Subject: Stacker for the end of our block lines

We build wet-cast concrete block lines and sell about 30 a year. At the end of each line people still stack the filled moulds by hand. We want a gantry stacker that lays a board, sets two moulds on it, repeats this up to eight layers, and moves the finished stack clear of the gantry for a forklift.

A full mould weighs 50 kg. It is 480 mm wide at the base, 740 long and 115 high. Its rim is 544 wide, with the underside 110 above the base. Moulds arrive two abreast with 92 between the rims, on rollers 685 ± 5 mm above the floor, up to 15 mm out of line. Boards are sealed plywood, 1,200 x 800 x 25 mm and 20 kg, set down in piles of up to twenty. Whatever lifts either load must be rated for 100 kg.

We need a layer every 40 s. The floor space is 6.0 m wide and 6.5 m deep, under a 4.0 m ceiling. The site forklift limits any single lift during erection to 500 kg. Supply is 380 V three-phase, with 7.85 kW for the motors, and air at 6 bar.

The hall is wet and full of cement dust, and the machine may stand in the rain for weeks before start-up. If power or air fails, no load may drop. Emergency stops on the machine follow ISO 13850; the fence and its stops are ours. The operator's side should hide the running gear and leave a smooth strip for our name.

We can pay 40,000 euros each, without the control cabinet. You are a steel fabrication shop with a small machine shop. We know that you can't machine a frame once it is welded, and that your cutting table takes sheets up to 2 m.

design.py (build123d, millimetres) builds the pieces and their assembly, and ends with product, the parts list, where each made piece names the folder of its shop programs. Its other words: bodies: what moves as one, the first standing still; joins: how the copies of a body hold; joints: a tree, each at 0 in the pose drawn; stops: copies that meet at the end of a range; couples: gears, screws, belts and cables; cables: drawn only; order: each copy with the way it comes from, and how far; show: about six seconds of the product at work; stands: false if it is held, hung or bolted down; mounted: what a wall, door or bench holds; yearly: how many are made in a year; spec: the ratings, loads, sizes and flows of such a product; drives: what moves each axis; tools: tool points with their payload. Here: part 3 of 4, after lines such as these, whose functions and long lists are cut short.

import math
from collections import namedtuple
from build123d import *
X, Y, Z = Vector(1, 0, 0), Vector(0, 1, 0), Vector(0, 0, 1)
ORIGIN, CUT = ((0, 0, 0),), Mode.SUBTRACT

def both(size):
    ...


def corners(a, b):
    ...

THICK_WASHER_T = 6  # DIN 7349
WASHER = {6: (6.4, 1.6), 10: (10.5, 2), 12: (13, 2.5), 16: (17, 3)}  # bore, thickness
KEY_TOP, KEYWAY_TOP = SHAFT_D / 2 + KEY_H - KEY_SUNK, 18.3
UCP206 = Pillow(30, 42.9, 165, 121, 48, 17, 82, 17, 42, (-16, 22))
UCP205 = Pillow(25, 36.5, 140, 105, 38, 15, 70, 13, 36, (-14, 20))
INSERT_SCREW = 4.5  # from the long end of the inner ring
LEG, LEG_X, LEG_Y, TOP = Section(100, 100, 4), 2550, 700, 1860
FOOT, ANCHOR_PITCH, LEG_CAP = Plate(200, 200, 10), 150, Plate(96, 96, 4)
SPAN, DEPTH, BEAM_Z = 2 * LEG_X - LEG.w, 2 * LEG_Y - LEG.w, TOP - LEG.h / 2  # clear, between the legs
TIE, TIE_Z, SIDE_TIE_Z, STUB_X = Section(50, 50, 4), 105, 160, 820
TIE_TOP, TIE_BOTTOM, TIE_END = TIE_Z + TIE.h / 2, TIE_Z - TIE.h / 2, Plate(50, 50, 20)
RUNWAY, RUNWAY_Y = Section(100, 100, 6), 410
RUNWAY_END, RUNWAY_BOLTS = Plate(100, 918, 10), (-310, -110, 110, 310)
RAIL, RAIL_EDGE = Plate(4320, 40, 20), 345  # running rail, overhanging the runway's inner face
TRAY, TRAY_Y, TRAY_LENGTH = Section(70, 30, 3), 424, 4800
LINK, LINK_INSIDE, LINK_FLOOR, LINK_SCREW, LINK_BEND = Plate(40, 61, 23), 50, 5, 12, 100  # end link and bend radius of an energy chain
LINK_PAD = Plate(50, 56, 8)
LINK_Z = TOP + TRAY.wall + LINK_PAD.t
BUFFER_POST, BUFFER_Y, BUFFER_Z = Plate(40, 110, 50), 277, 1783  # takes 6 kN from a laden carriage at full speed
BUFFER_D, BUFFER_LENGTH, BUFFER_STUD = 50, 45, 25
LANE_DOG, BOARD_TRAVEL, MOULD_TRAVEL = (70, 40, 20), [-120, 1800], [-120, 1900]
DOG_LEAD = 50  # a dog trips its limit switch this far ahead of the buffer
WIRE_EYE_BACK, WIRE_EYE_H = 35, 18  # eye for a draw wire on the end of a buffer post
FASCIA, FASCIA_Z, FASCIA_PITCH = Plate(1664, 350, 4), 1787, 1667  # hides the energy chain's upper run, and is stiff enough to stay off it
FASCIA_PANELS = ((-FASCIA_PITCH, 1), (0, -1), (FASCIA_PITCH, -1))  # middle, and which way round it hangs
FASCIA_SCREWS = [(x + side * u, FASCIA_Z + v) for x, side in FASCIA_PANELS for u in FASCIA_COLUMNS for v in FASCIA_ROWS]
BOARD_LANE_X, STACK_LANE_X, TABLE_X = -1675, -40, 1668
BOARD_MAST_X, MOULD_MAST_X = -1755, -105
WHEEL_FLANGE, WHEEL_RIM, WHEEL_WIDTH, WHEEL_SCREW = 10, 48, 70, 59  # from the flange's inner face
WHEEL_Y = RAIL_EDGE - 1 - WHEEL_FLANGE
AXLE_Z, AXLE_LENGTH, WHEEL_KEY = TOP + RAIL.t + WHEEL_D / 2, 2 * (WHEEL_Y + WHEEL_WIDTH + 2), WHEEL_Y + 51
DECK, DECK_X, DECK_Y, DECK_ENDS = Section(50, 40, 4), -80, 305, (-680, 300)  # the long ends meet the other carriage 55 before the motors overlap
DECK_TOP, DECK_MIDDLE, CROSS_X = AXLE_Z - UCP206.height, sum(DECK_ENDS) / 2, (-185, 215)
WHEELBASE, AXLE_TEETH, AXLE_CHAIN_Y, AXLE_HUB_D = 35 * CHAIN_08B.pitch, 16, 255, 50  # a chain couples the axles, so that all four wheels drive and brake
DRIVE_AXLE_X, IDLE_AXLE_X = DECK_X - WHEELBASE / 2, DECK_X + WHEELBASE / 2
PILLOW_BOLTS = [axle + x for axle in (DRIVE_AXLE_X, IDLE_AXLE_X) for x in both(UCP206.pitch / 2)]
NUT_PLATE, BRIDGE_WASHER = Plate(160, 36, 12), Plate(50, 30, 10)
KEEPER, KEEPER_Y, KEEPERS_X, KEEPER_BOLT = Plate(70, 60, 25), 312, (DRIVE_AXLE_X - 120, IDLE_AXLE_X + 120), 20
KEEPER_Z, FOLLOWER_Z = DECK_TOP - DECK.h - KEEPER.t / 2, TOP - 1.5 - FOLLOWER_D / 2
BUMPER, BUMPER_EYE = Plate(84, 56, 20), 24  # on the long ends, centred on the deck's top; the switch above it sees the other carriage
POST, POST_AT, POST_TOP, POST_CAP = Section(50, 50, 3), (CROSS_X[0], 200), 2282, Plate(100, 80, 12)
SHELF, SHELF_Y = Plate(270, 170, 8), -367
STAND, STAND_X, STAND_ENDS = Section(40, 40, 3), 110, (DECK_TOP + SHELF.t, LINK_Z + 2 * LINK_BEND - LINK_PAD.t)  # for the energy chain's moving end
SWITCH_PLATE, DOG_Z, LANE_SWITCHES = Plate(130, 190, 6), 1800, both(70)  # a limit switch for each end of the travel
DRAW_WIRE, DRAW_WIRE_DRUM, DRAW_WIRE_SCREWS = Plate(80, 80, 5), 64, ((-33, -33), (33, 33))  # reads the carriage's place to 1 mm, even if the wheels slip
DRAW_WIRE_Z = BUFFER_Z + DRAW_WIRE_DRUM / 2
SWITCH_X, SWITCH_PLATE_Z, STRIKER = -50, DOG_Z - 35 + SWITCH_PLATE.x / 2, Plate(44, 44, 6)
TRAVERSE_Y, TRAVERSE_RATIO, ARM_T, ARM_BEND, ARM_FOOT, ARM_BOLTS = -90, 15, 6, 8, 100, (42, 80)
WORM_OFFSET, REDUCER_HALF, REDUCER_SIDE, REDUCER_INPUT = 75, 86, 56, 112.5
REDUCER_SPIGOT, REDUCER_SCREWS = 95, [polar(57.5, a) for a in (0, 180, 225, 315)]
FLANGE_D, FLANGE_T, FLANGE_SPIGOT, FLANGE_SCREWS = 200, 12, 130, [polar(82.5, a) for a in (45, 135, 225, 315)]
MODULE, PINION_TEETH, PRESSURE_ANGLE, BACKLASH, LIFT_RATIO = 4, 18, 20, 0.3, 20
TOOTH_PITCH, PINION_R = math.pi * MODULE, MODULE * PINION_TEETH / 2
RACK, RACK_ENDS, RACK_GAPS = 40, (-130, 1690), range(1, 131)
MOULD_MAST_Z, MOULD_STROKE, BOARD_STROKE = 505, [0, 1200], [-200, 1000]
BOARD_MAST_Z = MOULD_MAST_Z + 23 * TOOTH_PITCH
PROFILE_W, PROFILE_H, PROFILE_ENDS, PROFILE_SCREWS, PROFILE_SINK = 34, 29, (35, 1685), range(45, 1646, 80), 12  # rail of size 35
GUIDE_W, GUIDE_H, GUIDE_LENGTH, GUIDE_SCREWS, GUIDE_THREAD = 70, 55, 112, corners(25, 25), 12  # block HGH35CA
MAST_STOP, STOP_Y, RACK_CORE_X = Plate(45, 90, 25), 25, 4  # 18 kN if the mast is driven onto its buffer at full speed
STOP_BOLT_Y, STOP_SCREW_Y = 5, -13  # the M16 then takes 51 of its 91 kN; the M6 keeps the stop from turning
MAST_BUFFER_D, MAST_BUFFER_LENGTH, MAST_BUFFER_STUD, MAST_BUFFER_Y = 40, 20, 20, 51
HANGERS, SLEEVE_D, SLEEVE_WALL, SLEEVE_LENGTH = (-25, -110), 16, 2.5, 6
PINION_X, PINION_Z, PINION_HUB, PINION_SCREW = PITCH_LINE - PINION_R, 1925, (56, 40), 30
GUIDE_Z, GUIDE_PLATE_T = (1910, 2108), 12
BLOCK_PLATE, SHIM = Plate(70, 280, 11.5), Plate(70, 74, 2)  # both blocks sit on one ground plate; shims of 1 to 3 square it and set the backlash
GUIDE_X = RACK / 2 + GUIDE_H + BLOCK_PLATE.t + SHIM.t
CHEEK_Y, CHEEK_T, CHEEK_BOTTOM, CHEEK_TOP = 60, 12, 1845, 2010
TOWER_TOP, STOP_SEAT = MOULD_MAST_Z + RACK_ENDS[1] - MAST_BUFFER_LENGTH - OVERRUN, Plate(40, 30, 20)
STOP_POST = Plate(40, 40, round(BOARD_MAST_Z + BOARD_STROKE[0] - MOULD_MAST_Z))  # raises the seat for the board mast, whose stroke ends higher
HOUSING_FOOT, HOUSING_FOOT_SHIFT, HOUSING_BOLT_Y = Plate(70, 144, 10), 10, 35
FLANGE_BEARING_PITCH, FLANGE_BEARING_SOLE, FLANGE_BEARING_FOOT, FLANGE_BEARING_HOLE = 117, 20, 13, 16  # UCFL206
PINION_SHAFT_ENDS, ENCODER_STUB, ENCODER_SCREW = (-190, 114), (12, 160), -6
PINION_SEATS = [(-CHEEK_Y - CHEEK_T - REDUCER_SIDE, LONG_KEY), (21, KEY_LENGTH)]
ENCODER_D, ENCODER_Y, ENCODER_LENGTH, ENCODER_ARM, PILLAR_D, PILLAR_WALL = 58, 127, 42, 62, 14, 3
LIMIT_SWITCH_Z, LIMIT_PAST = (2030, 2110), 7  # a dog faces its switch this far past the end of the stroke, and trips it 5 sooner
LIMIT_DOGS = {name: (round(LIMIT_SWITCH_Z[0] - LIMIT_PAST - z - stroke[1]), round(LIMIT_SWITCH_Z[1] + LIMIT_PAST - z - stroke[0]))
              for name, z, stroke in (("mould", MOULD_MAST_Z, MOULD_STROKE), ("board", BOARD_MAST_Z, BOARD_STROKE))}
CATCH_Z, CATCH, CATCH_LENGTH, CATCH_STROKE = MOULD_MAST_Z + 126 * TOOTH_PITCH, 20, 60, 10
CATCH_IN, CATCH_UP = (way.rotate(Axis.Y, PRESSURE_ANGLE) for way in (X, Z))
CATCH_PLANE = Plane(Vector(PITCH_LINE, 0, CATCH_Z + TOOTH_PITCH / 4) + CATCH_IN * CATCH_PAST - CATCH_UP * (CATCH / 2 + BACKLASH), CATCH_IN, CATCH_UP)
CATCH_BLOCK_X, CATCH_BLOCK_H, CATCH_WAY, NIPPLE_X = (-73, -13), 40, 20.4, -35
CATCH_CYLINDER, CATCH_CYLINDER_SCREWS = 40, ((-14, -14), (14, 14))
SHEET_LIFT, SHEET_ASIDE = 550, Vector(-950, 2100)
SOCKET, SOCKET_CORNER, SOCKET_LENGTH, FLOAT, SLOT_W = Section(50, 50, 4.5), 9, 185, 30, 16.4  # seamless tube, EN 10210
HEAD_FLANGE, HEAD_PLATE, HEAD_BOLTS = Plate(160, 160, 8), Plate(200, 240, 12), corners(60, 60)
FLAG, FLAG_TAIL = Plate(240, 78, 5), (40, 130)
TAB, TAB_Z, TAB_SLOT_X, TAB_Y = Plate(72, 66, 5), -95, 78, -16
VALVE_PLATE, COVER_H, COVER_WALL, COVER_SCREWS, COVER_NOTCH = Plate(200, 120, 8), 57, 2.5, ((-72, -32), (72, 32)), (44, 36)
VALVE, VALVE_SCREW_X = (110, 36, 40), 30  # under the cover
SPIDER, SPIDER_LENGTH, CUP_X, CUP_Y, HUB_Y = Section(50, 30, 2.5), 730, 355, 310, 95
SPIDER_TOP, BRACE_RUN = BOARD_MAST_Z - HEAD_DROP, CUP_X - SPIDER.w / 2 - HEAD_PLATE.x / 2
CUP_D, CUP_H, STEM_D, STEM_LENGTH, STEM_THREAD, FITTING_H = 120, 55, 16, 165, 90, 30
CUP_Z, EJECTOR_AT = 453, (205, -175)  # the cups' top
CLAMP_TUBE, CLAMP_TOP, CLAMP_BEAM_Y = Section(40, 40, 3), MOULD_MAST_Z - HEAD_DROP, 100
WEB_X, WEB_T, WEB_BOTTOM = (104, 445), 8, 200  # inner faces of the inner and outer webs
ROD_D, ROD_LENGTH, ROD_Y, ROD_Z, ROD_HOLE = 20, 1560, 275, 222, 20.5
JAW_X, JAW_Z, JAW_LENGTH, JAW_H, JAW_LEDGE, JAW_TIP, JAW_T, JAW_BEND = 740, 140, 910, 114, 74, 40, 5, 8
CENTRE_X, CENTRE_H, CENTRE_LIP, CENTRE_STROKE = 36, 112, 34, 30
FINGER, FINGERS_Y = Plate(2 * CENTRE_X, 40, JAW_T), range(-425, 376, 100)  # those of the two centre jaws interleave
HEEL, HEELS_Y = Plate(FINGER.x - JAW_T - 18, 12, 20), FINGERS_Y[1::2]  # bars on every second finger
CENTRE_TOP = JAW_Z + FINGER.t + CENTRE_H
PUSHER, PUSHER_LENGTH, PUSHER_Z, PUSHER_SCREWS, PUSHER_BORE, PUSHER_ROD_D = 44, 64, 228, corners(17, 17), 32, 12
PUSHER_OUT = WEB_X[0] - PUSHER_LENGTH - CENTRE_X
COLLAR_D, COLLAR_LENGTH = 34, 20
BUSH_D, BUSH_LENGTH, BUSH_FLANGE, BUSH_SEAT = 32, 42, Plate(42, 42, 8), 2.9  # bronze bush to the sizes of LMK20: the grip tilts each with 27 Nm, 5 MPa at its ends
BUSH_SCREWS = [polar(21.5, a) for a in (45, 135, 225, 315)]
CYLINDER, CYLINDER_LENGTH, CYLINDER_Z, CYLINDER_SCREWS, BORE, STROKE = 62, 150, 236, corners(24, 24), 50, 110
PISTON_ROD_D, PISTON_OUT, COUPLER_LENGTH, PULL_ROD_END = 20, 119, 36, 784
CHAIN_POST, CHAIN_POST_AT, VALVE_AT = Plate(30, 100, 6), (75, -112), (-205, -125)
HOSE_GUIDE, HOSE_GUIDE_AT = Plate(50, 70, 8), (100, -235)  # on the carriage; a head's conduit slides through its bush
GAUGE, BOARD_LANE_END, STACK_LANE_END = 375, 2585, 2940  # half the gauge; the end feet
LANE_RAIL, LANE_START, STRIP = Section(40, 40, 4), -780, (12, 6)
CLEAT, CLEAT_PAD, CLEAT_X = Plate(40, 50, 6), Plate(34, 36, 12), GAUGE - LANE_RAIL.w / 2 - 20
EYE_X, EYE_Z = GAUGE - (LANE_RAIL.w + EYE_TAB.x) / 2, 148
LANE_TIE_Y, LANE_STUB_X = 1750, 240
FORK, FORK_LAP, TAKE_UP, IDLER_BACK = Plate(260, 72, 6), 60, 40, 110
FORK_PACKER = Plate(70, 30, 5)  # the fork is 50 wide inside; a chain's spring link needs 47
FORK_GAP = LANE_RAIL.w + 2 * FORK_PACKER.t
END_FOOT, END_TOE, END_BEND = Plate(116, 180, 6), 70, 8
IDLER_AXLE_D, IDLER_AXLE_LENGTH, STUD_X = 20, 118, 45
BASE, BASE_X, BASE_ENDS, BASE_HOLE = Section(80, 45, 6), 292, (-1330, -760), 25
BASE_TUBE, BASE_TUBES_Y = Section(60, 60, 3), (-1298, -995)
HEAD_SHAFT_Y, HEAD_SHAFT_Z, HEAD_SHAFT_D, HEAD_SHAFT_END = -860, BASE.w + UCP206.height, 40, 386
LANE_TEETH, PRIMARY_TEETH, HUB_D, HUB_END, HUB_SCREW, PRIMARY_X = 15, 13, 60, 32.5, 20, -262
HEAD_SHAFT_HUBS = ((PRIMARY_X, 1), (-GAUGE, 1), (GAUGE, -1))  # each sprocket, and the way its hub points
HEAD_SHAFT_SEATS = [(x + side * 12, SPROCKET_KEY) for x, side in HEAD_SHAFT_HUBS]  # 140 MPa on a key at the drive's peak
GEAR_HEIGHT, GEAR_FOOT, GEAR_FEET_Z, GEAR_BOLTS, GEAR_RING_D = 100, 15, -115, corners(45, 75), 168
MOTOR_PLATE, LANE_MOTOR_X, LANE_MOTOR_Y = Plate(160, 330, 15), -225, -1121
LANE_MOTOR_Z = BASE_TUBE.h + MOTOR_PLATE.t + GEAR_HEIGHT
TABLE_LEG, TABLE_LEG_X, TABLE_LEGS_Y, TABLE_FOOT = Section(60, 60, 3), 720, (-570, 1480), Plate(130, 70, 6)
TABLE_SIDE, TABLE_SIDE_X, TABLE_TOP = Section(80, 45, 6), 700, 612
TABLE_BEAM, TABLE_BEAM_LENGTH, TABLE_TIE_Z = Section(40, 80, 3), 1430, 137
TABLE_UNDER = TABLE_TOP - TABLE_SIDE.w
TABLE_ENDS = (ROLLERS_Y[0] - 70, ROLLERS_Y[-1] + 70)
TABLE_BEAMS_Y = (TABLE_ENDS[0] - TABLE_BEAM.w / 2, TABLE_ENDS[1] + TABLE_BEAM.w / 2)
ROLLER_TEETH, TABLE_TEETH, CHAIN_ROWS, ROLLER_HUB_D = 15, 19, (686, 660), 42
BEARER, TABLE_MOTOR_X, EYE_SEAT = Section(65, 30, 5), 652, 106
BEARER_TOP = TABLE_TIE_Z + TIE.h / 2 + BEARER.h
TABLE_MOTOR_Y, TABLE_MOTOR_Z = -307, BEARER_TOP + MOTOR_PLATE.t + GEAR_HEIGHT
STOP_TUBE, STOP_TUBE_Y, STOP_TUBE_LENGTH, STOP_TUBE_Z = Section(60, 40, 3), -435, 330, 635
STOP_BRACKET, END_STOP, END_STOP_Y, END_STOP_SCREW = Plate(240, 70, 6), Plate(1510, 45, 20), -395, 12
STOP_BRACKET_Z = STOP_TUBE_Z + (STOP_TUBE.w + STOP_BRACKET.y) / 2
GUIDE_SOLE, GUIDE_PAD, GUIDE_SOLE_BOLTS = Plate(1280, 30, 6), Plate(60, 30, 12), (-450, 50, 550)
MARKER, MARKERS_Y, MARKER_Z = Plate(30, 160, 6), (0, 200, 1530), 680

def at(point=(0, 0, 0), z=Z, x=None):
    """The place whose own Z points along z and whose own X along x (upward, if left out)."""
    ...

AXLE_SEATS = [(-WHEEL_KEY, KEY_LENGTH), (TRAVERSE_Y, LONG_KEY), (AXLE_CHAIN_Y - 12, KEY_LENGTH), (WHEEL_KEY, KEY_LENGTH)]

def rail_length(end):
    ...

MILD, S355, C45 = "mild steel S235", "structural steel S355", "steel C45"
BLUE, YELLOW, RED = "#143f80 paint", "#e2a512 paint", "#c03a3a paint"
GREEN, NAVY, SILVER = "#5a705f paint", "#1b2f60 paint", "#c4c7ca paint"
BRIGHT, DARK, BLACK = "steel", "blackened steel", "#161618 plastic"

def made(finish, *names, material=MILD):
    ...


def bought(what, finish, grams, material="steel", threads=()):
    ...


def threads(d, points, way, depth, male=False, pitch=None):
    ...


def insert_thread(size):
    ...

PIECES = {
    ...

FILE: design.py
    "Rod coupler": bought("coupling nut DIN 6334 M12", DARK, 55, threads=threads(12, ORIGIN, Z, COUPLER_LENGTH)),
    **made(BLUE, "Board lane rail", "Stack lane rail", "Board lane strip", "Stack lane strip", material=S355),
    **made(BLUE, "Lane tie", "Rail cleat", "Eye tab", "Fork packer", "Fork plate", "End foot", "Base channel", "Base tube", "Motor plate"),
    **made(DARK, "Idler axle", "Head shaft", material=C45),
    "Idler sprocket": bought("idler sprocket 16B, 15 teeth, with sealed ball bearing, bore 20", DARK, 1350),
    "Idler inner ring": bought("idler sprocket 16B, 15 teeth, with sealed ball bearing, bore 20", BRIGHT, 150),
    "Lane sprocket": bought("sprocket 16B, 15 teeth, bore 30 with keyway", DARK, 1550, threads=threads(8, [(HUB_D / 2, 0, HUB_SCREW)], -X, 12)),
    "Primary sprocket": bought("sprocket 16B, 13 teeth, bore 30 with keyway", DARK, 1250, threads=threads(8, [(HUB_D / 2, 0, HUB_SCREW)], -X, 12)),
    "Board lane chain": bought("roller chain 16B-1, 278 links", DARK, 19000),
    "Stack lane chain": bought("roller chain 16B-1, 306 links", DARK, 21000),
    "Primary chain": bought("roller chain 16B-1, 34 links", DARK, 2400),
    "Lane gearmotor": bought("three-phase geared motor BWD0, 380 V 0.55 kW, 59:1", NAVY, 28000, "cast iron"),
    "Lane gearmotor shaft": bought("three-phase geared motor BWD0, 380 V 0.55 kW, 59:1", BRIGHT, 2000),
    **made(BLUE, "Table foot", "Table leg", "Table tie", "Table side", "Table beam", "Motor bearer", "Stop tube", "Stop bracket", "End stop",
           "Guide bar", "Guide tail", "Guide stub", "Guide link", "Guide sole", "Guide pad", "Sensor post"),
    **made(RED, "Roller tube", "Roller disc", "Roller shaft"),
    "Roller bearing": bought("pillow block bearing UCP205, sealed", GREEN, 640, "cast iron"),
    "Roller insert": bought("pillow block bearing UCP205, sealed", BRIGHT, 170, threads=insert_thread(UCP205)),
    "Roller sprocket": bought("double sprocket for two chains 08B, 15 teeth, bore 25", DARK, 335, threads=threads(8, [(ROLLER_HUB_D / 2, 0, 0)], -X, (ROLLER_HUB_D - UCP205.bore) / 2)),
    "Table sprocket": bought("sprocket 08B, 19 teeth, bore 30 with keyway", DARK, 600, threads=threads(8, [(HUB_D / 2, 0, HUB_SCREW)], -X, 12)),
    "Roller chain": bought("roller chain 08B-1, 46 links", DARK, 410),
    "Table chain": bought("roller chain 08B-1, 78 links", DARK, 690),
    "Table gearmotor": bought("three-phase geared motor BWD0, 380 V 0.75 kW, 35:1", NAVY, 30000, "cast iron", threads(10, [(EYE_SEAT, 0, GEAR_FEET_Z)], -X, 20)),
    "Table gearmotor shaft": bought("three-phase geared motor BWD0, 380 V 0.75 kW, 35:1", BRIGHT, 2000),
    "Table rain sheet": bought("black PE tarpaulin 1 x 1 m, draped", BLACK, 200, "LDPE"),
    **made(BLUE, "Box plate", "Service plate"),
    "Terminal box": bought("terminal box IP65 with glands, earth stud and two 46-pole sockets, 500 V 16 A", BLACK, 2600, "PC"),
    "Carriage box": bought("terminal box IP65 with glands, earth stud, and check valve and 3/2 valve 24 V for the catch", "grey plastic", 900, "PC"),
    "Stop button": bought("emergency stop button in a box, two NC contacts 24 V", "#c8201c plastic", 220, "PC"),
    "Earth lug": bought("crimp ring lug M6 for an earth wire of 6 mm2", "zinc steel", 3, "copper"),
    "Lock washer": bought("serrated lock washer DIN 6798 A 6.4", "zinc steel", 0.3),
    "Air unit": bought("air unit G1/4: lockable shut-off, filter, regulator, soft-start dump valve 24 V 3 W, pressure switch 5 to 7 bar", "aluminium", 950, "aluminium"),
}


# ---------------------------------------------------------------- where each copy goes, and in which order

PLACES, BODIES = {}, {"frame": []}
JOINS, JOINTS, COUPLES, DRIVES, STOPS, TOOLS, CABLES, ANCHORED = [], [], [], [], [], [], [], []


def copies(name, piece):
    return [place * piece for place in PLACES[name]]


def join(how, these, those):
    """Joins two lists of copies pair by pair; each copy of the shorter list takes an equal run of the longer."""
    count = max(len(these), len(those))
    JOINS.extend([these[k * len(these) // count], those[k * len(those) // count], how] for k in range(count))


def weld_across(these, those):
    JOINS.extend([a, b, "weld"] for a in these for b in those)


class Stage:
    """A sub-assembly with its own coordinates: it places copies, and notes their body and their step."""

    def __init__(self, name, body="frame", origin=Location()):
        self.name, self.body, self.origin, self.steps = name, body, origin, []

    def aside(self, name, body=None):
        return Stage(f"{self.name} {name}", body or self.body, self.origin)

    def onto(self, body, origin=None):
        """The same run of steps, for copies on another body."""
        stage = Stage(body, body, origin or self.origin)
        stage.steps = self.steps
        return stage

    def point(self, p):
        return [round(v, 4) for v in (self.origin * Location(Vector(p))).position]

    def way(self, v):
        return [round(c, 6) + 0.0 for c in (self.origin * Location(Vector(v))).position - self.origin.position]

    def place(self, piece, places, body=None):
        names = []
        for place in places:
            PLACES.setdefault(piece, []).append(self.origin * (place if isinstance(place, Location) else Location(place)))
            names.append(f"{piece}-{len(PLACES[piece])}")
        BODIES.setdefault(body or self.body, []).extend(names)
        return names

    def step(self, names, way, travel):
        self.steps.append({"put": list(names), "from": self.way(way), "travel": travel})

    def put(self, piece, places, way=Z, travel=150, body=None, **joined):
        names = self.place(piece, places, body)
        self.step(names, way, travel)
        for how, others in joined.items():
            join(how, names, others)
        return names

    def screw(self, piece, points, way=Z, body=None):
        """Fasteners whose heads look along way, or nuts that stand that way."""
        length = piece.rpartition("x")[2]
        return self.put(piece, [at(p, way) for p in points], way, int(length) + 5 if length.isdigit() else 45, body)

    def screw_with_washer(self, piece, d, points, way=Z, body=None):
        self.screw(f"Washer M{d}", points, way, body)
        self.screw(piece, [Vector(p) + way * WASHER[d][1] for p in points], way, body)

    def unit(self, parts, places, way=Z, travel=150):
        """The parts (piece, body) of a bought unit go in together; gives a list of copies for each part."""
        names = [self.place(piece, places, body) for piece, body in parts]
        for one in zip(*names):
            self.step(list(one), way, travel)
        return names

    def bearing(self, pieces, size, place, carrier):
        """Slides a bearing unit (housing, insert) onto the shaft, long end last, and tightens its set screw."""
        seat = Plane(place)
        self.unit(zip(pieces, (carrier, None)), [place], seat.z_dir)
        self.screw("Set screw M6x6", [seat.from_local_coords((size.bore / 2 + 6, 0, size.ring_ends[1] - INSERT_SCREW))], seat.x_dir)

    def chain(self, piece, places, body="frame"):
        names = self.place(piece, places, body)
        self.steps.append({"put": names, "in_place": "wound"})
        return names

    def add(self, stage, way=Z, travel=300, path=None):
        self.steps.append({"group": stage.name, "steps": stage.steps})
        if path:
            self.steps.append({"put": [f"@{stage.name}"], "path": [self.way(move) for move in path]})
        else:
            self.step([f"@{stage.name}"], way, travel)

    def joint(self, name, kind, on, moves, point, axis, **more):
        JOINTS.append({"name": name, "type": kind, "on": on, "moves": moves, "at": self.point(point), "axis": self.way(axis), **more})

    def cable(self, d, *points, finish="black rubber"):
        """points: (place, direction) on this stage's body, or (place, direction, body)."""
        through = [[p[2] if len(p) > 2 else self.body, self.point(p[0]), self.way(Vector(p[1]).normalized())] for p in points]
        CABLES.append({"d": d, "finish": finish, "through": through})


def drive(joint, by, rated, peak, speed, **more):
    DRIVES.append({"joint": joint, "by": by, "rated": rated, "peak": peak, "speed": speed, **more})


RUNS = ((BOARD_MAST_X, -1, BOARD_TRAVEL), (MOULD_MAST_X, 1, MOULD_TRAVEL))  # each carriage has its buffers and dogs on one runway, its energy chain on the other


def buffer_x(mast, side, end, way):
    return mast + side * SWITCH_X + end + way * (SWITCH_PLATE.y / 2 + STRIKER.t + BUFFER_LENGTH)


def wire_eye(mast, side, travel):
    """A draw wire is hooked on the outer buffer post."""
    return Vector(buffer_x(mast, side, travel[side > 0], side) + side * WIRE_EYE_BACK, side * (RUNWAY_Y - RUNWAY.w / 2 - BUFFER_POST.y), BUFFER_Z)


def fixed_link(mast, side, travel):
    """An energy chain is fixed under the middle of its moving end's travel."""
    return Vector(mast + side * DECK_X - STAND_X + sum(travel) / 2, -side * TRAY_Y, LINK_Z)


def fit_link(stage, point, x=X):
    stage.put("Energy chain end", [at(point, x=x)])
    stage.screw("Sunk screw M6x12", [point + (0, y, LINK_FLOOR) for y in both(LINK_SCREW)])


def fit_portal(site):
    """Gives the buffers of the board carriage, and those of the mould carriage."""
    for side, name in ((-1, "left"), (1, "right")):
        frame, x = Stage(f"{name} side frame"), side * LEG_X
        feet = frame.put("Foot plate", [(x, y, 0) for y in both(LEG_Y)])
        legs = frame.put("Leg", [(x, y, FOOT.t) for y in both(LEG_Y)], weld=feet)
        frame.put("Side tie", [(x, 0, SIDE_TIE_Z)], X, weld=legs)
        beam = frame.put("End beam", [(x, 0, BEAM_Z)], X, weld=legs)
        frame.put("Crush sleeve", [at((x, y, TIE_Z), X) for y in both(LEG_Y)], X, weld=legs)
        frame.put("Crush sleeve", [at((x, y, BEAM_Z), X) for y in RUNWAY_BOLTS], X, weld=beam)
        frame.put("Leg cap", [(x, y, TOP) for y in both(LEG_Y)], weld=legs)
        fit_service_plates(frame, legs, side)
        site.add(frame)
        ANCHORED.extend(feet)
    for y, name in ((-LEG_Y, "front"), (LEG_Y, "rear")):
        stage = Stage(f"{name} tie")
        tie = stage.put("Cross tie", [(0, y, TIE_Z)])
        for side in both(1):
            stage.put("Tie end", [at((side * (SPAN / 2 - TIE_END.t), y, TIE_Z), X * side)], X * side, weld=tie)
        stage.put("Stub foot", [(x, y, TIE_BOTTOM / 2) for x in both(STUB_X)], -Z, weld=tie)
        stage.put("Cleat pad", [(lane + x, y, TIE_TOP) for lane in (BOARD_LANE_X, STACK_LANE_X) for x in both(CLEAT_X)], weld=tie)
        site.add(stage, Y * (y / LEG_Y))
    for side in both(1):
        site.screw_with_washer("Bolt M16x120", 16, [(side * (LEG_X + LEG.w / 2), y, TIE_Z) for y in both(LEG_Y)], X * side)

    top, rail_y = Stage("top frame"), RAIL_EDGE + RAIL.y / 2
    ends = top.put("Runway end plate", [at((-SPAN / 2, 0, BEAM_Z), X)])
    runways = top.put("Front runway", [(0, -RUNWAY_Y, BEAM_Z)]) + top.put("Rear runway", [at((0, RUNWAY_Y, BEAM_Z), x=-X)])
    ends += top.put("Runway end plate", [at((SPAN / 2, 0, BEAM_Z), -X)], X)
    weld_across(ends, runways)
    post_y, dog_y = RUNWAY_Y - (RUNWAY.w + BUFFER_POST.y) / 2, RUNWAY_Y - (RUNWAY.w + LANE_DOG[1]) / 2
    limits = [(mast, side, end, way) for mast, side, travel in RUNS for end, way in zip(travel, both(1))]
    buffers = [(buffer_x(mast, side, end, way), side, way) for mast, side, end, way in limits]
    top.put("Buffer post", [at((x, side * post_y, BUFFER_Z), X * -way, Z * (-side * way)) for x, side, way in buffers], -Z, weld=runways)
    past = LANE_SWITCHES[1] - DOG_LEAD + LANE_DOG[0] / 2
    top.put("Lane dog", [(mast + side * SWITCH_X + end + way * past, side * dog_y, DOG_Z) for mast, side, end, way in limits], -Z, weld=runways)
    top.put("Running rail", [(0, y, TOP + RAIL.t / 2) for y in both(rail_y)], weld=runways)  # stitch welds, against a gauge bar
    trays = top.put("Cable tray", [at((0, y, TOP), X, Y) for y in both(TRAY_Y)], weld=runways)  # stitch welds
    top.put("Link pad", [fixed_link(*run) - Z * LINK_PAD.t for run in RUNS], weld=trays[::-1])
    rubbers = [top.screw("Buffer", [(x, side * BUFFER_Y, BUFFER_Z)], X * -way)[0] for x, side, way in buffers]
    for run in RUNS:
        top.screw("Eye bolt", [wire_eye(*run)], Y * -run[1])
        fit_link(top, fixed_link(*run))
    site.add(top)
    for side in both(1):
        site.screw_with_washer("Bolt M16x140", 16, [(side * (SPAN / 2 - RUNWAY_END.t), y, BEAM_Z) for y in RUNWAY_BOLTS], X * -side)
        site.screw_with_washer("Lock nut M16", 16, [(side * (LEG_X + LEG.w / 2), y, BEAM_Z) for y in RUNWAY_BOLTS], X * side)
    return rubbers[:2], rubbers[2:]


def fit_fascia(site):
    middle = -RUNWAY_Y - RUNWAY.w / 2 - FASCIA.t / 2
    site.put("Fascia panel", [at((x, middle + side * FASCIA.t / 2, FASCIA_Z + FASCIA.y / 2), Y * -side, X * side) for x, side in FASCIA_PANELS], -Y)
    site.screw("Button screw M6x12", [(x, middle - FASCIA.t / 2, z) for x, z in FASCIA_SCREWS], -Y)


def bolt_to_deck(stage, bolt, points, foot):
    under = DECK_TOP - DECK.h - BRIDGE_WASHER.t
    stage.screw(bolt, [(x, y, DECK_TOP + foot) for x, y in points])
    stage.put("Bridge washer", [(x, y, under) for x, y in points], -Z, 45)
    stage.screw("Lock nut M10", [(x, y, under) for x, y in points], -Z)


def fit_reducer(stage, place, keyed, carrier, rotor):
    """Slides a worm reducer onto the stage's shaft, its hollow shaft turned to meet the key."""
    stage.put("Long key", [keyed], Plane(keyed).x_dir, 20)
    parts = [stage.place("Reducer case", [place], carrier), stage.place("Worm wheel", [keyed]), stage.place("Worm", [place], rotor)]
    stage.step([names[0] for names in parts], -Y, 450)
    return parts


def fit_motor(stage, reducer, place, carrier, shaft, rotor, ratio):
    """Bolts a brake motor to the reducer at that place, and gears its rotor to the shaft."""
    flange = Plane(place * at((REDUCER_INPUT, WORM_OFFSET, 0), X, -Z))
    motor = stage.unit([("Brake motor", carrier), ("Motor rotor", rotor)], [flange.location], flange.z_dir, 70)
    for u, v in FLANGE_SCREWS:
        stage.screw("Cap screw M10x25", [flange.from_local_coords((u, v, FLANGE_T))], flange.z_dir, carrier)
    stage.joint(rotor, "hinge", carrier, rotor, flange.origin, flange.z_dir)
    COUPLES.append({"follows": rotor, "drive": shaft, "ratio": ratio, "between": reducer[2] + reducer[1], "unit": True})
    return motor[0] + motor[1]


def fit_wheels(stage, x, carrier):
    wheels = []
    for side in both(1):
        out = Y * side
        stage.bearing(("Pillow block", "Pillow insert"), UCP206, at((x, side * DECK_Y, AXLE_Z), out), carrier)
        stage.put("Key", [at((x, side * WHEEL_KEY, AXLE_Z), Y)], travel=20)
        wheels += stage.put("Wheel", [at((x, side * WHEEL_Y, AXLE_Z), out)], out)
        stage.screw("Set screw M8x10", [(x, side * (WHEEL_Y + WHEEL_SCREW), AXLE_Z + KEY_TOP + 10)])
    return wheels

def fit_carriage(site, name, origin, travel, buffers, after, mast_z, stroke):
    stage = Stage(f"{name} carriage", f"{name} carriage", origin)
    traverse, rotor, middle = f"{name} traverse", f"{name} traverse rotor", DECK_TOP - DECK.h / 2
    stage.joint(traverse, "slide", "frame", stage.body, (0, 0, AXLE_Z), stage.way(X), range=travel, after=after)
    sides = stage.put("Carriage side", [(DECK_MIDDLE, y, middle) for y in both(DECK_Y)])
    members = stage.put("Carriage cross member", [at((x, 0, middle), x=Y) for x in CROSS_X])
    weld_across(sides, members)
    post = stage.put("Post", [(*POST_AT, (POST_TOP + DECK_TOP) / 2)], weld=members[:1])
    stage.put("Post cap", [(*POST_AT, POST_TOP)], weld=post)
    shelf = stage.put("Box shelf", [(DECK_X, SHELF_Y, DECK_TOP)], weld=sides[:1])
    ahead = Vector(stage.way(X))
    link = Vector(DECK_X, -TRAY_Y, LINK_Z + 2 * LINK_BEND) - ahead * STAND_X
    stand = stage.put("Chain stand", [(link.X, link.Y, sum(STAND_ENDS) / 2)], weld=shelf)
    stage.put("Link pad", [link - Z * LINK_PAD.t], weld=stand)
    stage.put("Nut plate", [(x, y, DECK_TOP - DECK.h - NUT_PLATE.t) for y in both(DECK_Y) for x in (DRIVE_AXLE_X, IDLE_AXLE_X)], -Z, weld=sides)
    stage.put("Hose guide", [(HOSE_GUIDE_AT[0], (DECK.w + HOSE_GUIDE.y) / 2 - DECK_Y, middle - HOSE_GUIDE.t / 2)], weld=sides[:1])
    for piece, y, side in zip(("Striker plate", "Bumper plate"), both(DECK_Y), sides):
        stage.put(piece, [at((DECK_ENDS[0], y, DECK_TOP), -X)], -X, weld=[side])
    plate_y = DECK_Y - DECK.w / 2 - SWITCH_PLATE.t
    plate = stage.put("Switch plate", [at((SWITCH_X, plate_y, SWITCH_PLATE_Z), Y)], -Z, weld=sides[1:])
    pads = stage.put("Striker pad", [at((SWITCH_X + side * SWITCH_PLATE.y / 2, BUFFER_Y, BUFFER_Z), X * side) for side in both(stage.way(X)[0])], -Z, weld=plate)
    STOPS.extend({"joint": traverse, "at": end, "between": [pad, buffer]} for end, pad, buffer in zip(travel, pads, buffers))
    stage.screw("Proximity switch", [(SWITCH_X + x, plate_y, DOG_Z) for x in LANE_SWITCHES], -Y)
    drum = Plane(at((SWITCH_X, plate_y, DRAW_WIRE_Z), -Y, X))
    stage.put("Draw wire encoder", [drum.location], -Y)
    stage.screw("Button screw M6x10", [drum.from_local_coords((u, v, DRAW_WIRE.t)) for u, v in DRAW_WIRE_SCREWS], -Y)
    stage.screw("Buffer", [(DECK_ENDS[0] - BUMPER.t, DECK_Y, middle)], -X)  # it meets the striker plate of the other carriage
    stage.screw("Photo switch", [(DECK_ENDS[0], -DECK_Y, DECK_TOP + BUMPER_EYE)], X)  # set to trip 180 before that, the way of a quick stop
    fit_link(stage, link, ahead)
    stage.screw("Hose bush", [(*HOSE_GUIDE_AT, middle + HOSE_GUIDE.t / 2)])
    stage.screw("Hose bush nut", [(*HOSE_GUIDE_AT, middle - HOSE_GUIDE.t / 2)], -Z)
    fit_lift(stage, name, mast_z, stroke)

    place, arm_y = at((DRIVE_AXLE_X, TRAVERSE_Y, AXLE_Z), -Y, -X), TRAVERSE_Y - REDUCER_SIDE
    sprockets = []
    for kind, x in (("drive", DRIVE_AXLE_X), ("idle", IDLE_AXLE_X)):
        wheelset = stage.aside(f"{kind} wheelset", f"{name} {kind} axle")
        wheelset.put("Axle", [at((x, 0, AXLE_Z), Y)])
        if kind == "drive":
            reducer = fit_reducer(wheelset, place, at((x, TRAVERSE_Y, AXLE_Z), Y), stage.body, rotor)
            wheelset.put("Torque arm", [at((CROSS_X[0], arm_y, DECK_TOP), x=-X)], -Y, 300, stage.body)
            wheelset.screw("Cap screw M8x20", [(x - u, arm_y - ARM_T, AXLE_Z - v) for u, v in REDUCER_SCREWS], -Y, stage.body)
        wheelset.put("Key", [at((x, AXLE_SEATS[2][0], AXLE_Z), Y)], travel=20)
        sprockets += wheelset.put("Axle sprocket", [at((x, AXLE_CHAIN_Y, AXLE_Z), -Y)], Y, 200)
        wheelset.screw("Set screw M8x10", [(x, AXLE_CHAIN_Y - HUB_SCREW, AXLE_Z + KEY_TOP + 10)])
        wheels = fit_wheels(wheelset, x, stage.body)
        stage.add(wheelset, Z, 500)
        stage.joint(wheelset.body, "hinge", stage.body, wheelset.body, (x, 0, AXLE_Z), Y)
        if kind == "drive":
            rail = "Running rail-1" if ahead.X > 0 else "Running rail-2"
            COUPLES.append({"follows": wheelset.body, "drive": traverse, "between": [wheels[0], rail], "friction": True})
    seats = [Vector(x, y, DECK_TOP + UCP206.foot) for x in PILLOW_BOLTS for y in both(DECK_Y)]
    stage.screw("Thick washer", seats)
    stage.screw("Bolt M12x80", [p + Z * THICK_WASHER_T for p in seats])
    chain = stage.chain("Axle chain", [at((DECK_X, AXLE_CHAIN_Y, AXLE_Z), -Y, X)], stage.body)  # tensioned in the pillow blocks' slots
    COUPLES.append({"follows": f"{name} idle axle", "drive": f"{name} drive axle", "between": sprockets[::-1], "belt": chain[0]})
    bolt_to_deck(stage, "Bolt M10x70", [(CROSS_X[0], arm_y - y) for y in ARM_BOLTS], ARM_T)
    motor = fit_motor(stage, reducer, place, stage.body, f"{name} drive axle", rotor, TRAVERSE_RATIO)
    # The inverter holds the force to what four wheels pass to the rail: 1 m/s2 on a wet one. The working ramp of 0.4 m/s2 takes 140 N.
    drive(traverse, motor, 300, 450, 600, brake=True)
    fit_carriage_box(stage)
    site.add(stage, Z, 1800)

    on_rails = site.onto(stage.body, origin)
    for k, (x, side) in enumerate((x, side) for x in KEEPERS_X for side in both(1)):
        keeper = on_rails.aside(f"keeper {k + 1}")
        keeper.put("Keeper bar", [at((x, side * KEEPER_Y, KEEPER_Z), x=X * side)])
        keeper.screw("Cam follower", [(x, side * (KEEPER_Y + KEEPER.y / 2), FOLLOWER_Z)], Y * side)
        on_rails.add(keeper, path=[Y * -side * (150 if x > 0 else 30), Z * -250])  # up past buffer post or motor, then outward under the rail
    bolts = [Vector(x + u, y, DECK_TOP) for x in KEEPERS_X for u, y in corners(KEEPER_BOLT, DECK_Y)]
    on_rails.put("Bridge washer", [at(p, x=Y) for p in bolts], Z, 45)
    on_rails.screw("Bolt M10x70", [p + Z * BRIDGE_WASHER.t for p in bolts])


def fit_rain_sheet(site, piece, rings, x):
    """The sheet only lies there. It is lifted off, and turned over onto the floor behind the portal."""
    body, halfway = piece.lower(), SHEET_ASIDE / 2 + (x, 0, (rings[-1].z - SHEET_LIFT) / 2)
    site.put(piece, [(x, 0, 0)], Z, SHEET_LIFT, body)
    site.joint(body, "turn-slide", "frame", body, halfway, Z, about=site.way(Z.cross(SHEET_ASIDE).normalized()), loose=True,
               range={"slide": [0, SHEET_LIFT + MOULD_STROKE[1]], "turn": [0, 180]}, after={f"{body}.slide": SHEET_LIFT})
    return body


def fit_lift(carriage, name, mast_z, travel):
    stage = carriage.aside("lift unit")
    lift, rotor, catch, outside = f"{name} lift", f"{name} lift rotor", f"{name} catch", CHEEK_Y + CHEEK_T
    on_axis = lambda y, x=Z: at((PINION_X, y, PINION_Z), Y, x)
    plate = stage.put("Guide plate", [at((GUIDE_X, 0, PINION_Z), X, Y)])
    cheeks = stage.put("Bearing cheek", [at((PINION_X, outside, PINION_Z), -Y, X)], Y, weld=plate)
    seat = stage.put("Stop seat", [(RACK_CORE_X, CHEEK_Y - STOP_SEAT.y / 2, TOWER_TOP - STOP_SEAT.t / 2)], weld=cheeks)
    if name == "board":
        stage.put("Stop post", [(RACK_CORE_X, MAST_BUFFER_Y, TOWER_TOP + STOP_POST.t / 2)], weld=seat + cheeks)
    bridge = stage.put("Catch block", [CATCH_PLANE.location], -Y)  # set from the pinion's axis by the welding jig
    cheeks += stage.put("Reducer cheek", [at((PINION_X, -CHEEK_Y, PINION_Z), -Y, X)], -Y, weld=plate)
    weld_across(bridge, cheeks)
    weld_across(cheeks, stage.put("Housing foot", [at((x + side * HOUSING_FOOT_SHIFT, 0, DECK_TOP), x=X * side) for x, side in zip(CROSS_X, (1, -1))]))
    stage.put("Mesh shim", [at((GUIDE_X, 0, z), -X, Y) for z in GUIDE_Z], -X, 30)
    stage.put("Block plate", [at((GUIDE_X - SHIM.t, 0, sum(GUIDE_Z) / 2), -X, Y)], Z, 400)
    stage.put("Guide block", [(RACK / 2, 0, z) for z in GUIDE_Z], Z, 400)
    stage.screw("Cap screw M8x35", [(GUIDE_X + GUIDE_PLATE_T, u, z + v) for z in GUIDE_Z for u, v in GUIDE_SCREWS], X)

    mast = stage.aside("mast", f"{name} mast")
    rack = mast.put("Mast rack", [(0, 0, mast_z)])
    mast.put("Profile rail", [(RACK / 2, 0, mast_z)], X)
    mast.screw("Cap screw M8x30", [(RACK / 2 + PROFILE_H - PROFILE_SINK, 0, mast_z + z) for z in PROFILE_SCREWS], X)
    mast.screw("Cap screw M8x16", [(RACK_CORE_X, RACK / 2, mast_z + z) for z in LIMIT_DOGS[name]], Y)  # their heads trip the limit switches
    top = mast_z + RACK_ENDS[1]
    mast.put("Mast stop", [(RACK_CORE_X, STOP_Y, top)])
    mast.screw("Bolt M16x45", [(RACK_CORE_X, STOP_BOLT_Y, top + MAST_STOP.t)])
    mast.screw("Cap screw M6x35", [(RACK_CORE_X, STOP_SCREW_Y, top + MAST_STOP.t)])
    mast.screw("Mast buffer", [(RACK_CORE_X, MAST_BUFFER_Y, top)], -Z)
    stage.add(mast, Z, 1900)
    stage.joint(lift, "slide", stage.body, mast.body, (0, 0, PINION_Z), Z, range=travel, after={catch: CATCH_STROKE})

    plunger, on_catch = stage.aside("plunger"), CATCH_PLANE.from_local_coords
    back = on_catch((CATCH_BLOCK_X[0], 0, 0))
    cylinder = plunger.unit([("Catch cylinder", None), ("Catch piston", catch)], [at(back, CATCH_IN, Y)])
    plunger.put("Catch", [at(on_catch((0, CATCH / 2, 0)), -Y, CATCH_IN)], CATCH_IN, 30, catch)
    stage.add(plunger, -CATCH_IN, 80)
    heads = [on_catch((CATCH_BLOCK_X[0] - CATCH_CYLINDER, y, z)) for y, z in CATCH_CYLINDER_SCREWS]
    stage.put("Cap screw M5x50", [at(p, -CATCH_IN, Y) for p in heads], -CATCH_IN, 55)
    stage.put("Grease nipple", [at(on_catch((NIPPLE_X, 0, CATCH_BLOCK_H / 2)), CATCH_UP, Y)], CATCH_UP, 20)
    stage.joint(catch, "slide", stage.body, catch, back, -CATCH_IN, range=[0, CATCH_STROKE])
    drive(catch, cylinder[0] + cylinder[1], 190, 215, 50)  # bore 25, rod 10, pulling at 6 bar against its spring of 30 N

    shaft = stage.aside("pinion shaft", f"{name} pinion")
    shaft.put("Pinion shaft", [on_axis(0, X)])
    shaft.put("Key", [on_axis(PINION_SEATS[1][0], X)], X, 20)
    pinion = shaft.put("Pinion", [on_axis(0, X)], Y, 200)
    shaft.screw("Set screw M8x10", [(PINION_X + KEY_TOP + 10, PINION_SCREW, PINION_Z)], X)
    place = on_axis(PINION_SEATS[0][0])
    reducer = fit_reducer(shaft, place, on_axis(PINION_SEATS[0][0], X), stage.body, rotor)
    drive(lift, fit_motor(shaft, reducer, place, stage.body, shaft.body, rotor, LIFT_RATIO), 4100, 6200, 260, brake=True)  # 150 Nm at a pinion of 72
    stage.add(shaft, -Y, 300)
    stage.screw("Cap screw M8x25", [(PINION_X + v, -CHEEK_Y, PINION_Z + u) for u, v in REDUCER_SCREWS], Y)
    stage.onto(shaft.body).bearing(("Flange bearing", "Flange insert"), UCP206, on_axis(outside + FLANGE_BEARING_SOLE), stage.body)
    stage.screw_with_washer("Bolt M12x30", 12, [(PINION_X, outside + FLANGE_BEARING_FOOT, PINION_Z + z) for z in both(FLANGE_BEARING_PITCH / 2)], Y)
    stage.put("Encoder pillar", [at((PINION_X - ENCODER_ARM, (outside + ENCODER_Y) / 2, PINION_Z), Y)], Y)
    stage.unit([("Encoder", None), ("Encoder hub", shaft.body)], [on_axis(ENCODER_Y, -X)], Y)
    stage.screw("Cap screw M6x70", [(PINION_X - ENCODER_ARM, ENCODER_Y + 2, PINION_Z)], Y)
    stage.screw("Set screw M6x6", [(PINION_X + ENCODER_STUB[0] / 2 + 6, ENCODER_Y + ENCODER_SCREW, PINION_Z)], X, shaft.body)
    stage.joint(shaft.body, "hinge", stage.body, shaft.body, (PINION_X, 0, PINION_Z), Y)
    COUPLES.append({"follows": shaft.body, "drive": lift, "ratio": -math.degrees(1 / PINION_R), "between": pinion + rack})

    stage.screw("Lift limit switch", [(RACK_CORE_X, outside, z) for z in LIMIT_SWITCH_Z], Y)
    carriage.add(stage, Z, 2000)
    bolt_to_deck(carriage, "Bolt M10x75", [(x, y) for x in CROSS_X for y in both(HOUSING_BOLT_Y)], HOUSING_FOOT.t)


def fit_valve(head, piece, place, top):
    x, y, z = *place, top + VALVE_PLATE.t
    head.put(piece, [(x, y, z)])
    head.screw("Cap screw M5x45", [(x + u, y, z + VALVE[2]) for u in both(VALVE_SCREW_X)])
    head.put("Valve cover", [(x, y, z)])
    head.screw_with_washer("Cap screw M6x65", 6, [(x + u, y + v, z + COVER_H) for u, v in COVER_SCREWS])


def hang_head(site, head, name, mast_z, pieces, switch_x):
    """Bolts the socket (flange, tube, tabs) on the head, and hangs it on the mast, where it floats in its slots."""
    socket, mast = head.aside("socket"), f"{name} mast"
    flange = socket.put(pieces[0], [(0, 0, mast_z - SOCKET_LENGTH - HEAD_FLANGE.t)])
    tube = socket.put(pieces[1], [(0, 0, mast_z)], weld=flange)
    for side in both(1):
        socket.put(pieces[2], [at((side * SOCKET.w / 2, TAB_Y + (1 - side) * TAB.t / 2, mast_z + TAB_Z), Y * side, X * side)], X * side, weld=tube)
    head.add(socket)
    head.screw("Bolt M12x20", [(x, y, mast_z - SOCKET_LENGTH) for x, y in HEAD_BOLTS])
    head.screw("Proximity switch", [(switch_x, TAB_Y, mast_z + TAB_Z)], -Y)
    head.screw("Switch nut", [(switch_x, TAB_Y + TAB.t, mast_z + TAB_Z)], Y)
    site.add(head, -Z, 135)
    hangers = lambda y: [head.point((0, y, mast_z + z)) for z in HANGERS]
    outside, sleeves = RACK / 2 + SLEEVE_LENGTH, []
    for side in both(1):  # the bolts clamp the sleeves to the rack, and leave the socket free
        sleeves += site.screw("Hanger sleeve", hangers(side * (RACK + SLEEVE_LENGTH) / 2), Y * side, mast)
    site.screw_with_washer("Bolt M10x75", 10, hangers(-outside), -Y, mast)
    site.screw("Washer M10", hangers(outside), Y, mast)
    behind = outside + WASHER[10][1] + FLAG.t
    site.put("Flag", [at(head.point((0, behind, mast_z)), -Y, X)], Y, 50, mast)
    site.screw("Lock nut M10", hangers(behind), Y, mast)
    head.joint(f"{name} float", "slide", mast, head.body, (0, 0, mast_z), Z, range=[0, FLOAT], holds_by="load")
    STOPS.extend({"joint": f"{name} float", "at": end, "between": [tube[0], sleeves[0]]} for end in (0, FLOAT))


def fit_suction_head(site):
    head, middle = Stage("suction head", "suction head", Location((BOARD_MAST_X, 0, 0))), SPIDER_TOP - SPIDER.h / 2
    spine = head.put("Spider spine", [(0, 0, middle)])
    beams = head.put("Cup beam", [at((x, 0, middle), x=Y) for x in both(CUP_X)], weld=spine)
    plate = head.put("Head plate", [(0, 0, SPIDER_TOP)], weld=spine)
    hubs = head.put("Spider hub", [(0, y, middle) for y in both(HUB_Y)], -Z, weld=plate)
    for sx, sy in corners(1, 1):
        place = at((sx * (HEAD_PLATE.x + BRACE_RUN) / 2, sy * (HUB_Y + BRACE_RUN / 2), middle), Z * (sx * sy), Vector(sx, sy, 0))
        head.put("Spider brace", [place], -Z, weld=[beams[sx > 0], hubs[sy > 0]])
    head.put("Valve plate", [(*EJECTOR_AT, SPIDER_TOP)], weld=["Spider brace-3"])
    head.put("Suction chain post", [at((-CHAIN_POST_AT[0], -CHAIN_POST_AT[1], SPIDER_TOP + HEAD_PLATE.t + CHAIN_POST.y / 2), -Y, X)], weld=plate)
    for k, (x, y) in enumerate(corners(CUP_X, CUP_Y)):
        cup = head.aside(f"cup {k + 1}")
        cup.unit([("Cup holder", None), ("Suction cup", None)], [(x, y, CUP_Z)])
        cup.put("Stem nut", [at((x, y, SPIDER_TOP - SPIDER.h), -Z)])
        head.add(cup, -Z, 120)
    head.put("Stem nut", [(x, y, SPIDER_TOP) for x, y in corners(CUP_X, CUP_Y)])
    fit_valve(head, "Vacuum ejector", EJECTOR_AT, SPIDER_TOP)
    hang_head(site, head, "board", BOARD_MAST_Z, ("Socket flange", "Socket", "Switch tab"), -TAB_SLOT_X)
    TOOLS.append({"on": plate[0], "at": head.point((0, 0, CUP_Z - CUP_H)), "payload_kg": 100})  # four cups hold 3.1 kN at -0.8 bar


def fit_bushes(jaw, x, way):
    jaw.put("Jaw bush", [at((x, y, ROD_Z), way) for y in both(ROD_Y)], way)
    for y in both(ROD_Y):
        jaw.put("Cap screw M5x8", [at(Vector(x, y + u, ROD_Z + v) + way * BUSH_SEAT, way) for u, v in BUSH_SCREWS], way, BUSH_LENGTH + 10)


def fit_centre_jaws(head):
    """Each is pushed to the middle, so that its fingers reach under the mould on the other side. They go in as a meshed pair."""
    pair = head.aside("centre jaws")
    for side, body in ((-1, "left centre jaw"), (1, "right centre jaw")):
        jaw, out = head.aside(body, body), X * side
        plate = jaw.put("Centre jaw", [at((side * (CENTRE_X - JAW_T), 0, CENTRE_TOP), -Z, Y * side)])
        fingers = jaw.put("Centre finger", [(side * (CENTRE_X - FINGER.x / 2), side * y, JAW_Z) for y in FINGERS_Y], -Z, weld=plate)
        heels = [(side * (CENTRE_X - JAW_T - HEEL.x / 2), side * y, JAW_Z + FINGER.t + HEEL.t / 2) for y in HEELS_Y]
        jaw.put("Finger heel", heels, -out, weld=fingers[1::2])
        fit_bushes(jaw, side * CENTRE_X, out)
        cylinder = jaw.unit([("Centre cylinder", head.body), ("Centre piston", body)], [at((side * (CENTRE_X + PUSHER_OUT), 0, PUSHER_Z), -out)], out)
        jaw.screw("Sunk screw M6x16", [(side * (CENTRE_X - JAW_T), 0, PUSHER_Z)], -out)
        pair.add(jaw, out, 100)
        head.joint(body, "slide", head.body, body, (side * CENTRE_X, 0, PUSHER_Z), -out, range=[0, CENTRE_STROKE])
        drive(body, cylinder[0] + cylinder[1], 410, 480, 100)  # bore 32 at 6 bar; about 300 N of it reach the rim
    head.add(pair, -Z, 200)
    for side in both(1):
        head.screw("Cap screw M6x16", [(side * (WEB_X[0] + WEB_T), u, PUSHER_Z + v) for u, v in PUSHER_SCREWS], X * side)


def fit_clamp_head(site):
    head = Stage("clamp head", "clamp head", Location((MOULD_MAST_X, 0, 0)))
    beams = head.put("Clamp beam", [(0, y, CLAMP_TOP - CLAMP_TUBE.h / 2) for y in both(CLAMP_BEAM_Y)])
    plate = head.put("Clamp head plate", [(0, 0, CLAMP_TOP)], weld=beams)
    for side in both(1):
        webs = [head.put(piece, [at((side * x, 0, ROD_Z), X * side, Y * side)], -Z)[0] for piece, x in zip(("Inner web", "Outer web"), WEB_X)]
        weld_across(webs, beams + head.put("Rod tube", [(side * (sum(WEB_X) + WEB_T) / 2, y, ROD_Z) for y in both(ROD_Y)], -Z))
    head.put("Valve plate", [(*VALVE_AT, CLAMP_TOP)], weld=beams[:1])
    head.put("Chain post", [at((*CHAIN_POST_AT, CLAMP_TOP + HEAD_PLATE.t + CHAIN_POST.y / 2), -Y, X)], weld=plate)

    fit_centre_jaws(head)
    collars = [(x, y, ROD_Z) for x, y in corners(WEB_X[0] - COLLAR_LENGTH / 2, ROD_Y)]
    head.put("Rod collar", [at(p, X) for p in collars], -Z)
    head.put("Guide rod", [at((0, y, ROD_Z), X) for y in both(ROD_Y)], X, ROD_LENGTH)
    head.screw("Set screw M6x6", [(x, y, z + ROD_D / 2 + 6) for x, y, z in collars])

    for side, body in ((-1, "left jaw"), (1, "right jaw")):
        out, on_axis = X * side, lambda x: (side * x, 0, CYLINDER_Z)
        cylinder = [head.place(piece, [at(on_axis(WEB_X[1]), out)], on)[0] for piece, on in (("Jaw cylinder", None), ("Jaw piston", body))]
        head.steps.append({"put": cylinder, "path": [list(out * -140), [0, 0, -150]]})
        head.screw("Cap screw M8x20", [(side * (WEB_X[1] + WEB_T), u, CYLINDER_Z + v) for u, v in CYLINDER_SCREWS], out)
        head.screw("Rod coupler", [on_axis(WEB_X[1] + PISTON_OUT)], out, body)
        head.screw("Stud M12x200", [on_axis(PULL_ROD_END)], out, body)
        head.put("Nut M12", [at(on_axis(WEB_X[1] + PISTON_OUT + COUPLER_LENGTH), out)], out, 220, body)
        head.put("Nut M12", [at(on_axis(JAW_X - JAW_T), -out)], out, 70, body)
        jaw = head.aside(body, body)
        jaw.put("Side jaw", [at((side * JAW_X, 0, JAW_Z), x=Y * side)])
        fit_bushes(jaw, side * (JAW_X - JAW_T), -out)
        head.add(jaw, out)
        head.screw("Nut M12", [on_axis(JAW_X)], out, body)  # the two nuts set the jaw to the mould
        head.joint(body, "slide", head.body, body, on_axis(JAW_X), -out, range=[0, STROKE])
        drive(body, cylinder, 990, 1170, 100)  # bore 50 at 6 bar, pulling
    fit_valve(head, "Clamp valve", VALVE_AT, CLAMP_TOP)
    hang_head(site, head, "mould", MOULD_MAST_Z, ("Clamp socket flange", "Clamp socket", "Clamp switch tab"), TAB_SLOT_X)
    TOOLS.append({"on": plate[0], "at": head.point((0, 0, JAW_Z)), "payload_kg": 100})


def fit_gearmotor(stage, piece, nose, way, body, sprocket, reach):
    """A gearmotor on its plate, with a sprocket at reach from its nose."""
    nose = Vector(nose)
    motor = stage.unit([(piece, None), (f"{piece} shaft", body)], [at(nose, way)], Z, 60)
    seats = [nose + way * (GEAR_FEET_Z + u) + (0, v, -GEAR_HEIGHT) for u, v in GEAR_BOLTS]
    stage.screw("Washer M12", [p - Z * MOTOR_PLATE.t for p in seats], -Z)
    stage.put("Bolt M12x50", [at(p - Z * (MOTOR_PLATE.t + WASHER[12][1]), -Z, Y) for p in seats], -Z, 55)
    for p in seats:  # each nut comes in from the side, under the housing
        stage.steps.append({"put": stage.place("Lock nut M12", [p + Z * GEAR_FOOT]), "path": [[0, 0, 19], stage.way(Y * 2 * (p.Y - nose.Y))]})
    wheel = stage.put(sprocket, [at(nose + way * reach, -way)], way, 45, body)
    stage.screw("Set screw M8x10", [nose + way * (reach - HUB_SCREW) + Z * (KEY_TOP + 10)], Z, body)
    stage.joint(body, "hinge", "frame", body, nose, X)
    return motor[0] + motor[1], wheel


def fit_lane(site, name, origin, end, eye):
    lane, title, idler_y = Stage(f"{name} track", origin=origin), name.capitalize(), end - IDLER_BACK
    middle, rail_top = LANE_START + rail_length(end) / 2, TIE_TOP + LANE_RAIL.h
    rails = lane.put(f"{title} rail", [(x, middle, TIE_TOP + LANE_RAIL.h / 2) for x in both(GAUGE)])
    lane.put(f"{title} strip", [(x, middle, rail_top + STRIP[1] / 2) for x in both(GAUGE)], weld=rails)  # stitch welds
    lane.put("Rail cleat", [(x, y, TIE_TOP + CLEAT_PAD.t) for x, y in corners(CLEAT_X, LEG_Y)], weld=rails)
    lane.put("Eye tab", [(*eye, EYE_Z)], weld=[rails[eye[0] > 0]])
    packer_y, packer_z = LANE_START + rail_length(end) - FORK_PACKER.x / 2, TIE_TOP + LANE_RAIL.h / 2
    beside = corners(GAUGE, (LANE_RAIL.w + FORK_PACKER.t) / 2)
    packers = lane.put("Fork packer", [at((x + u - FORK_PACKER.t / 2, packer_y, packer_z), X, Y) for x, u in beside], weld=rails)
    forks = lane.put("Fork plate", [at((x + u - FORK.t / 2, idler_y, HEAD_SHAFT_Z), X, Y) for x, u in corners(GAUGE, (FORK_GAP + FORK.t) / 2)], weld=packers)
    ANCHORED.extend(lane.put("End foot", [(x, end, 0) for x in both(GAUGE)], Y, weld=forks))
    if end == STACK_LANE_END:
        tie = lane.put("Lane tie", [(0, LANE_TIE_Y, TIE_Z)], -Z, weld=rails)
        lane.put("Stub foot", [(x, LANE_TIE_Y, TIE_BOTTOM / 2) for x in both(LANE_STUB_X)], -Z, weld=tie)
    idlers = []
    for k, x in enumerate(both(GAUGE)):
        body, centre = f"{name} idler {k + 1}", (x, idler_y, HEAD_SHAFT_Z)
        idlers.append((body, lane.unit([("Idler sprocket", body), ("Idler inner ring", None)], [at(centre, X)])[0]))
        lane.put("Idler axle", [at(centre, X)], X)
        lane.joint(body, "hinge", "frame", body, centre, X)
    studs = lambda y: [(x + u, y, HEAD_SHAFT_Z) for x, u in corners(GAUGE, STUD_X)]
    lane.put("Nut M10", [at(p, -Y) for p in studs(end)])
    lane.screw("Stud M10x200", studs(idler_y - 12 + 200), Y)
    lane.put("Nut M10", [at(p, Y) for p in studs(end + END_FOOT.t)], Y, 90)
    site.add(lane, lane.way(Y), 3000)
    site.screw("Bolt M8x16", [lane.point((x, y, TIE_TOP + CLEAT_PAD.t + CLEAT.t)) for x, y in corners(CLEAT_X, LEG_Y)])
    site.screw("Photo switch", [lane.point((*eye, EYE_Z))], -Z)

    base = lane.aside("drive")
    channels = base.put("Base channel", [at((side * BASE_X, BASE_ENDS[0], BASE.w / 2), Y, Z * side) for side in both(1)])
    tubes = base.put("Base tube", [(0, y, BASE_TUBE.h / 2) for y in BASE_TUBES_Y])
    weld_across(channels, tubes)
    ANCHORED.extend(channels)
    base.put("Motor plate", [(LANE_MOTOR_X - GEAR_FEET_Z, LANE_MOTOR_Y, BASE_TUBE.h)], weld=tubes)
    motor, pinion = fit_gearmotor(base, "Lane gearmotor", (LANE_MOTOR_X, LANE_MOTOR_Y, LANE_MOTOR_Z), -X, name, "Primary sprocket", LANE_MOTOR_X - PRIMARY_X)
    drive(name, motor, 150, 200, 142)  # 23.7 rpm, 150 mm a second; a full stack takes 92 Nm, and the inverter cuts out at the peak

    shaft, sprockets = base.aside("shaft", f"{name} shaft"), []
    on_shaft = lambda x, side=1: at((x, HEAD_SHAFT_Y, HEAD_SHAFT_Z), X * side)
    shaft.put("Head shaft", [on_shaft(0)])
    for (x, side), (seat, _) in zip(HEAD_SHAFT_HUBS, HEAD_SHAFT_SEATS):
        if x != PRIMARY_X:
            shaft.bearing(("Pillow block", "Pillow insert"), UCP206, on_shaft(-side * (BASE_X + BASE_HOLE), -side), "frame")
        shaft.put("Sprocket key", [on_shaft(seat)], travel=20)
        sprockets += shaft.put("Primary sprocket" if x == PRIMARY_X else "Lane sprocket", [on_shaft(x, side)], X * -side, 200)
        shaft.screw("Set screw M8x10", [(x + side * HUB_SCREW, HEAD_SHAFT_Y, HEAD_SHAFT_Z + KEY_TOP + 10)])
    base.add(shaft)
    bolts = [(x, HEAD_SHAFT_Y + y) for x, y in corners(BASE_X + BASE_HOLE, UCP206.pitch / 2)]
    base.screw("Thick washer", [(x, y, BASE.w + UCP206.foot) for x, y in bolts])
    base.screw("Bolt M12x45", [(x, y, BASE.w + UCP206.foot + THICK_WASHER_T) for x, y in bolts])
    base.screw("Lock nut M12", [(x, y, BASE.w - BASE.wall) for x, y in bolts], -Z)
    base.joint(shaft.body, "hinge", "frame", shaft.body, (0, HEAD_SHAFT_Y, HEAD_SHAFT_Z), X)
    primary = base.chain("Primary chain", [at((PRIMARY_X, 0, 0), X, Y)])
    COUPLES.append({"follows": shaft.body, "drive": name, "between": sprockets[:1] + pinion, "belt": primary[0]})
    site.add(base, lane.way(-Y), 500)
    chains = site.chain(f"{title} chain", [origin * at((x, 0, 0), X, Y) for x in both(GAUGE)])
    for (body, idler), sprocket, chain in zip(idlers, sprockets[1:], chains):
        COUPLES.append({"follows": body, "drive": shaft.body, "between": [idler[0], sprocket], "belt": chain})


def fit_table_frame(table):
    spots = [(side, y) for side in both(1) for y in TABLE_LEGS_Y]
    middle, edge = TABLE_TOP - TABLE_SIDE.w / 2, TABLE_SIDE_X + TABLE_SIDE.h
    feet = table.put("Table foot", [at((side * (TABLE_LEG_X - 30), y, 0), x=X * -side) for side, y in spots])
    legs = table.put("Table leg", [(side * TABLE_LEG_X, y, (TABLE_UNDER + TABLE_FOOT.t) / 2) for side, y in spots], weld=feet)
    ANCHORED.extend(feet)
    ties = table.put("Table tie", [(0, y, TABLE_TIE_Z) for y in TABLE_LEGS_Y], Y, weld=legs[:2])
    join("weld", ties, legs[2:])
    bearer = table.put("Motor bearer", [at((TABLE_MOTOR_X + GEAR_FEET_Z, sum(TABLE_LEGS_Y) / 2, BEARER_TOP), Y, X)], weld=ties)
    table.put("Motor plate", [(TABLE_MOTOR_X + GEAR_FEET_Z, TABLE_MOTOR_Y, BEARER_TOP)], weld=bearer)
    sides = table.put("Table side", [at((side * TABLE_SIDE_X, sum(TABLE_ENDS) / 2, middle), Y * side) for side in both(1)], weld=legs)
    beams = table.put("Table beam", [(0, y, middle) for y in TABLE_BEAMS_Y])
    weld_across(beams, sides)
    table.put("Guide pad", [(x, TABLE_BEAMS_Y[1], TABLE_TOP) for x in GUIDE_SOLE_BOLTS], weld=beams[1:])
    tubes = table.put("Stop tube", [(x, STOP_TUBE_Y, STOP_TUBE_Z) for x in both(edge + STOP_TUBE.h / 2)], weld=sides)
    table.put("Stop bracket", [at((side * END_STOP.x / 2, END_STOP_Y, STOP_BRACKET_Z), X * side, Y * side) for side in both(1)], weld=tubes)
    table.put("Sensor post", [at((side * edge, y, MARKER_Z), X * side, Y * side) for side in both(1) for y in MARKERS_Y], weld=sides)
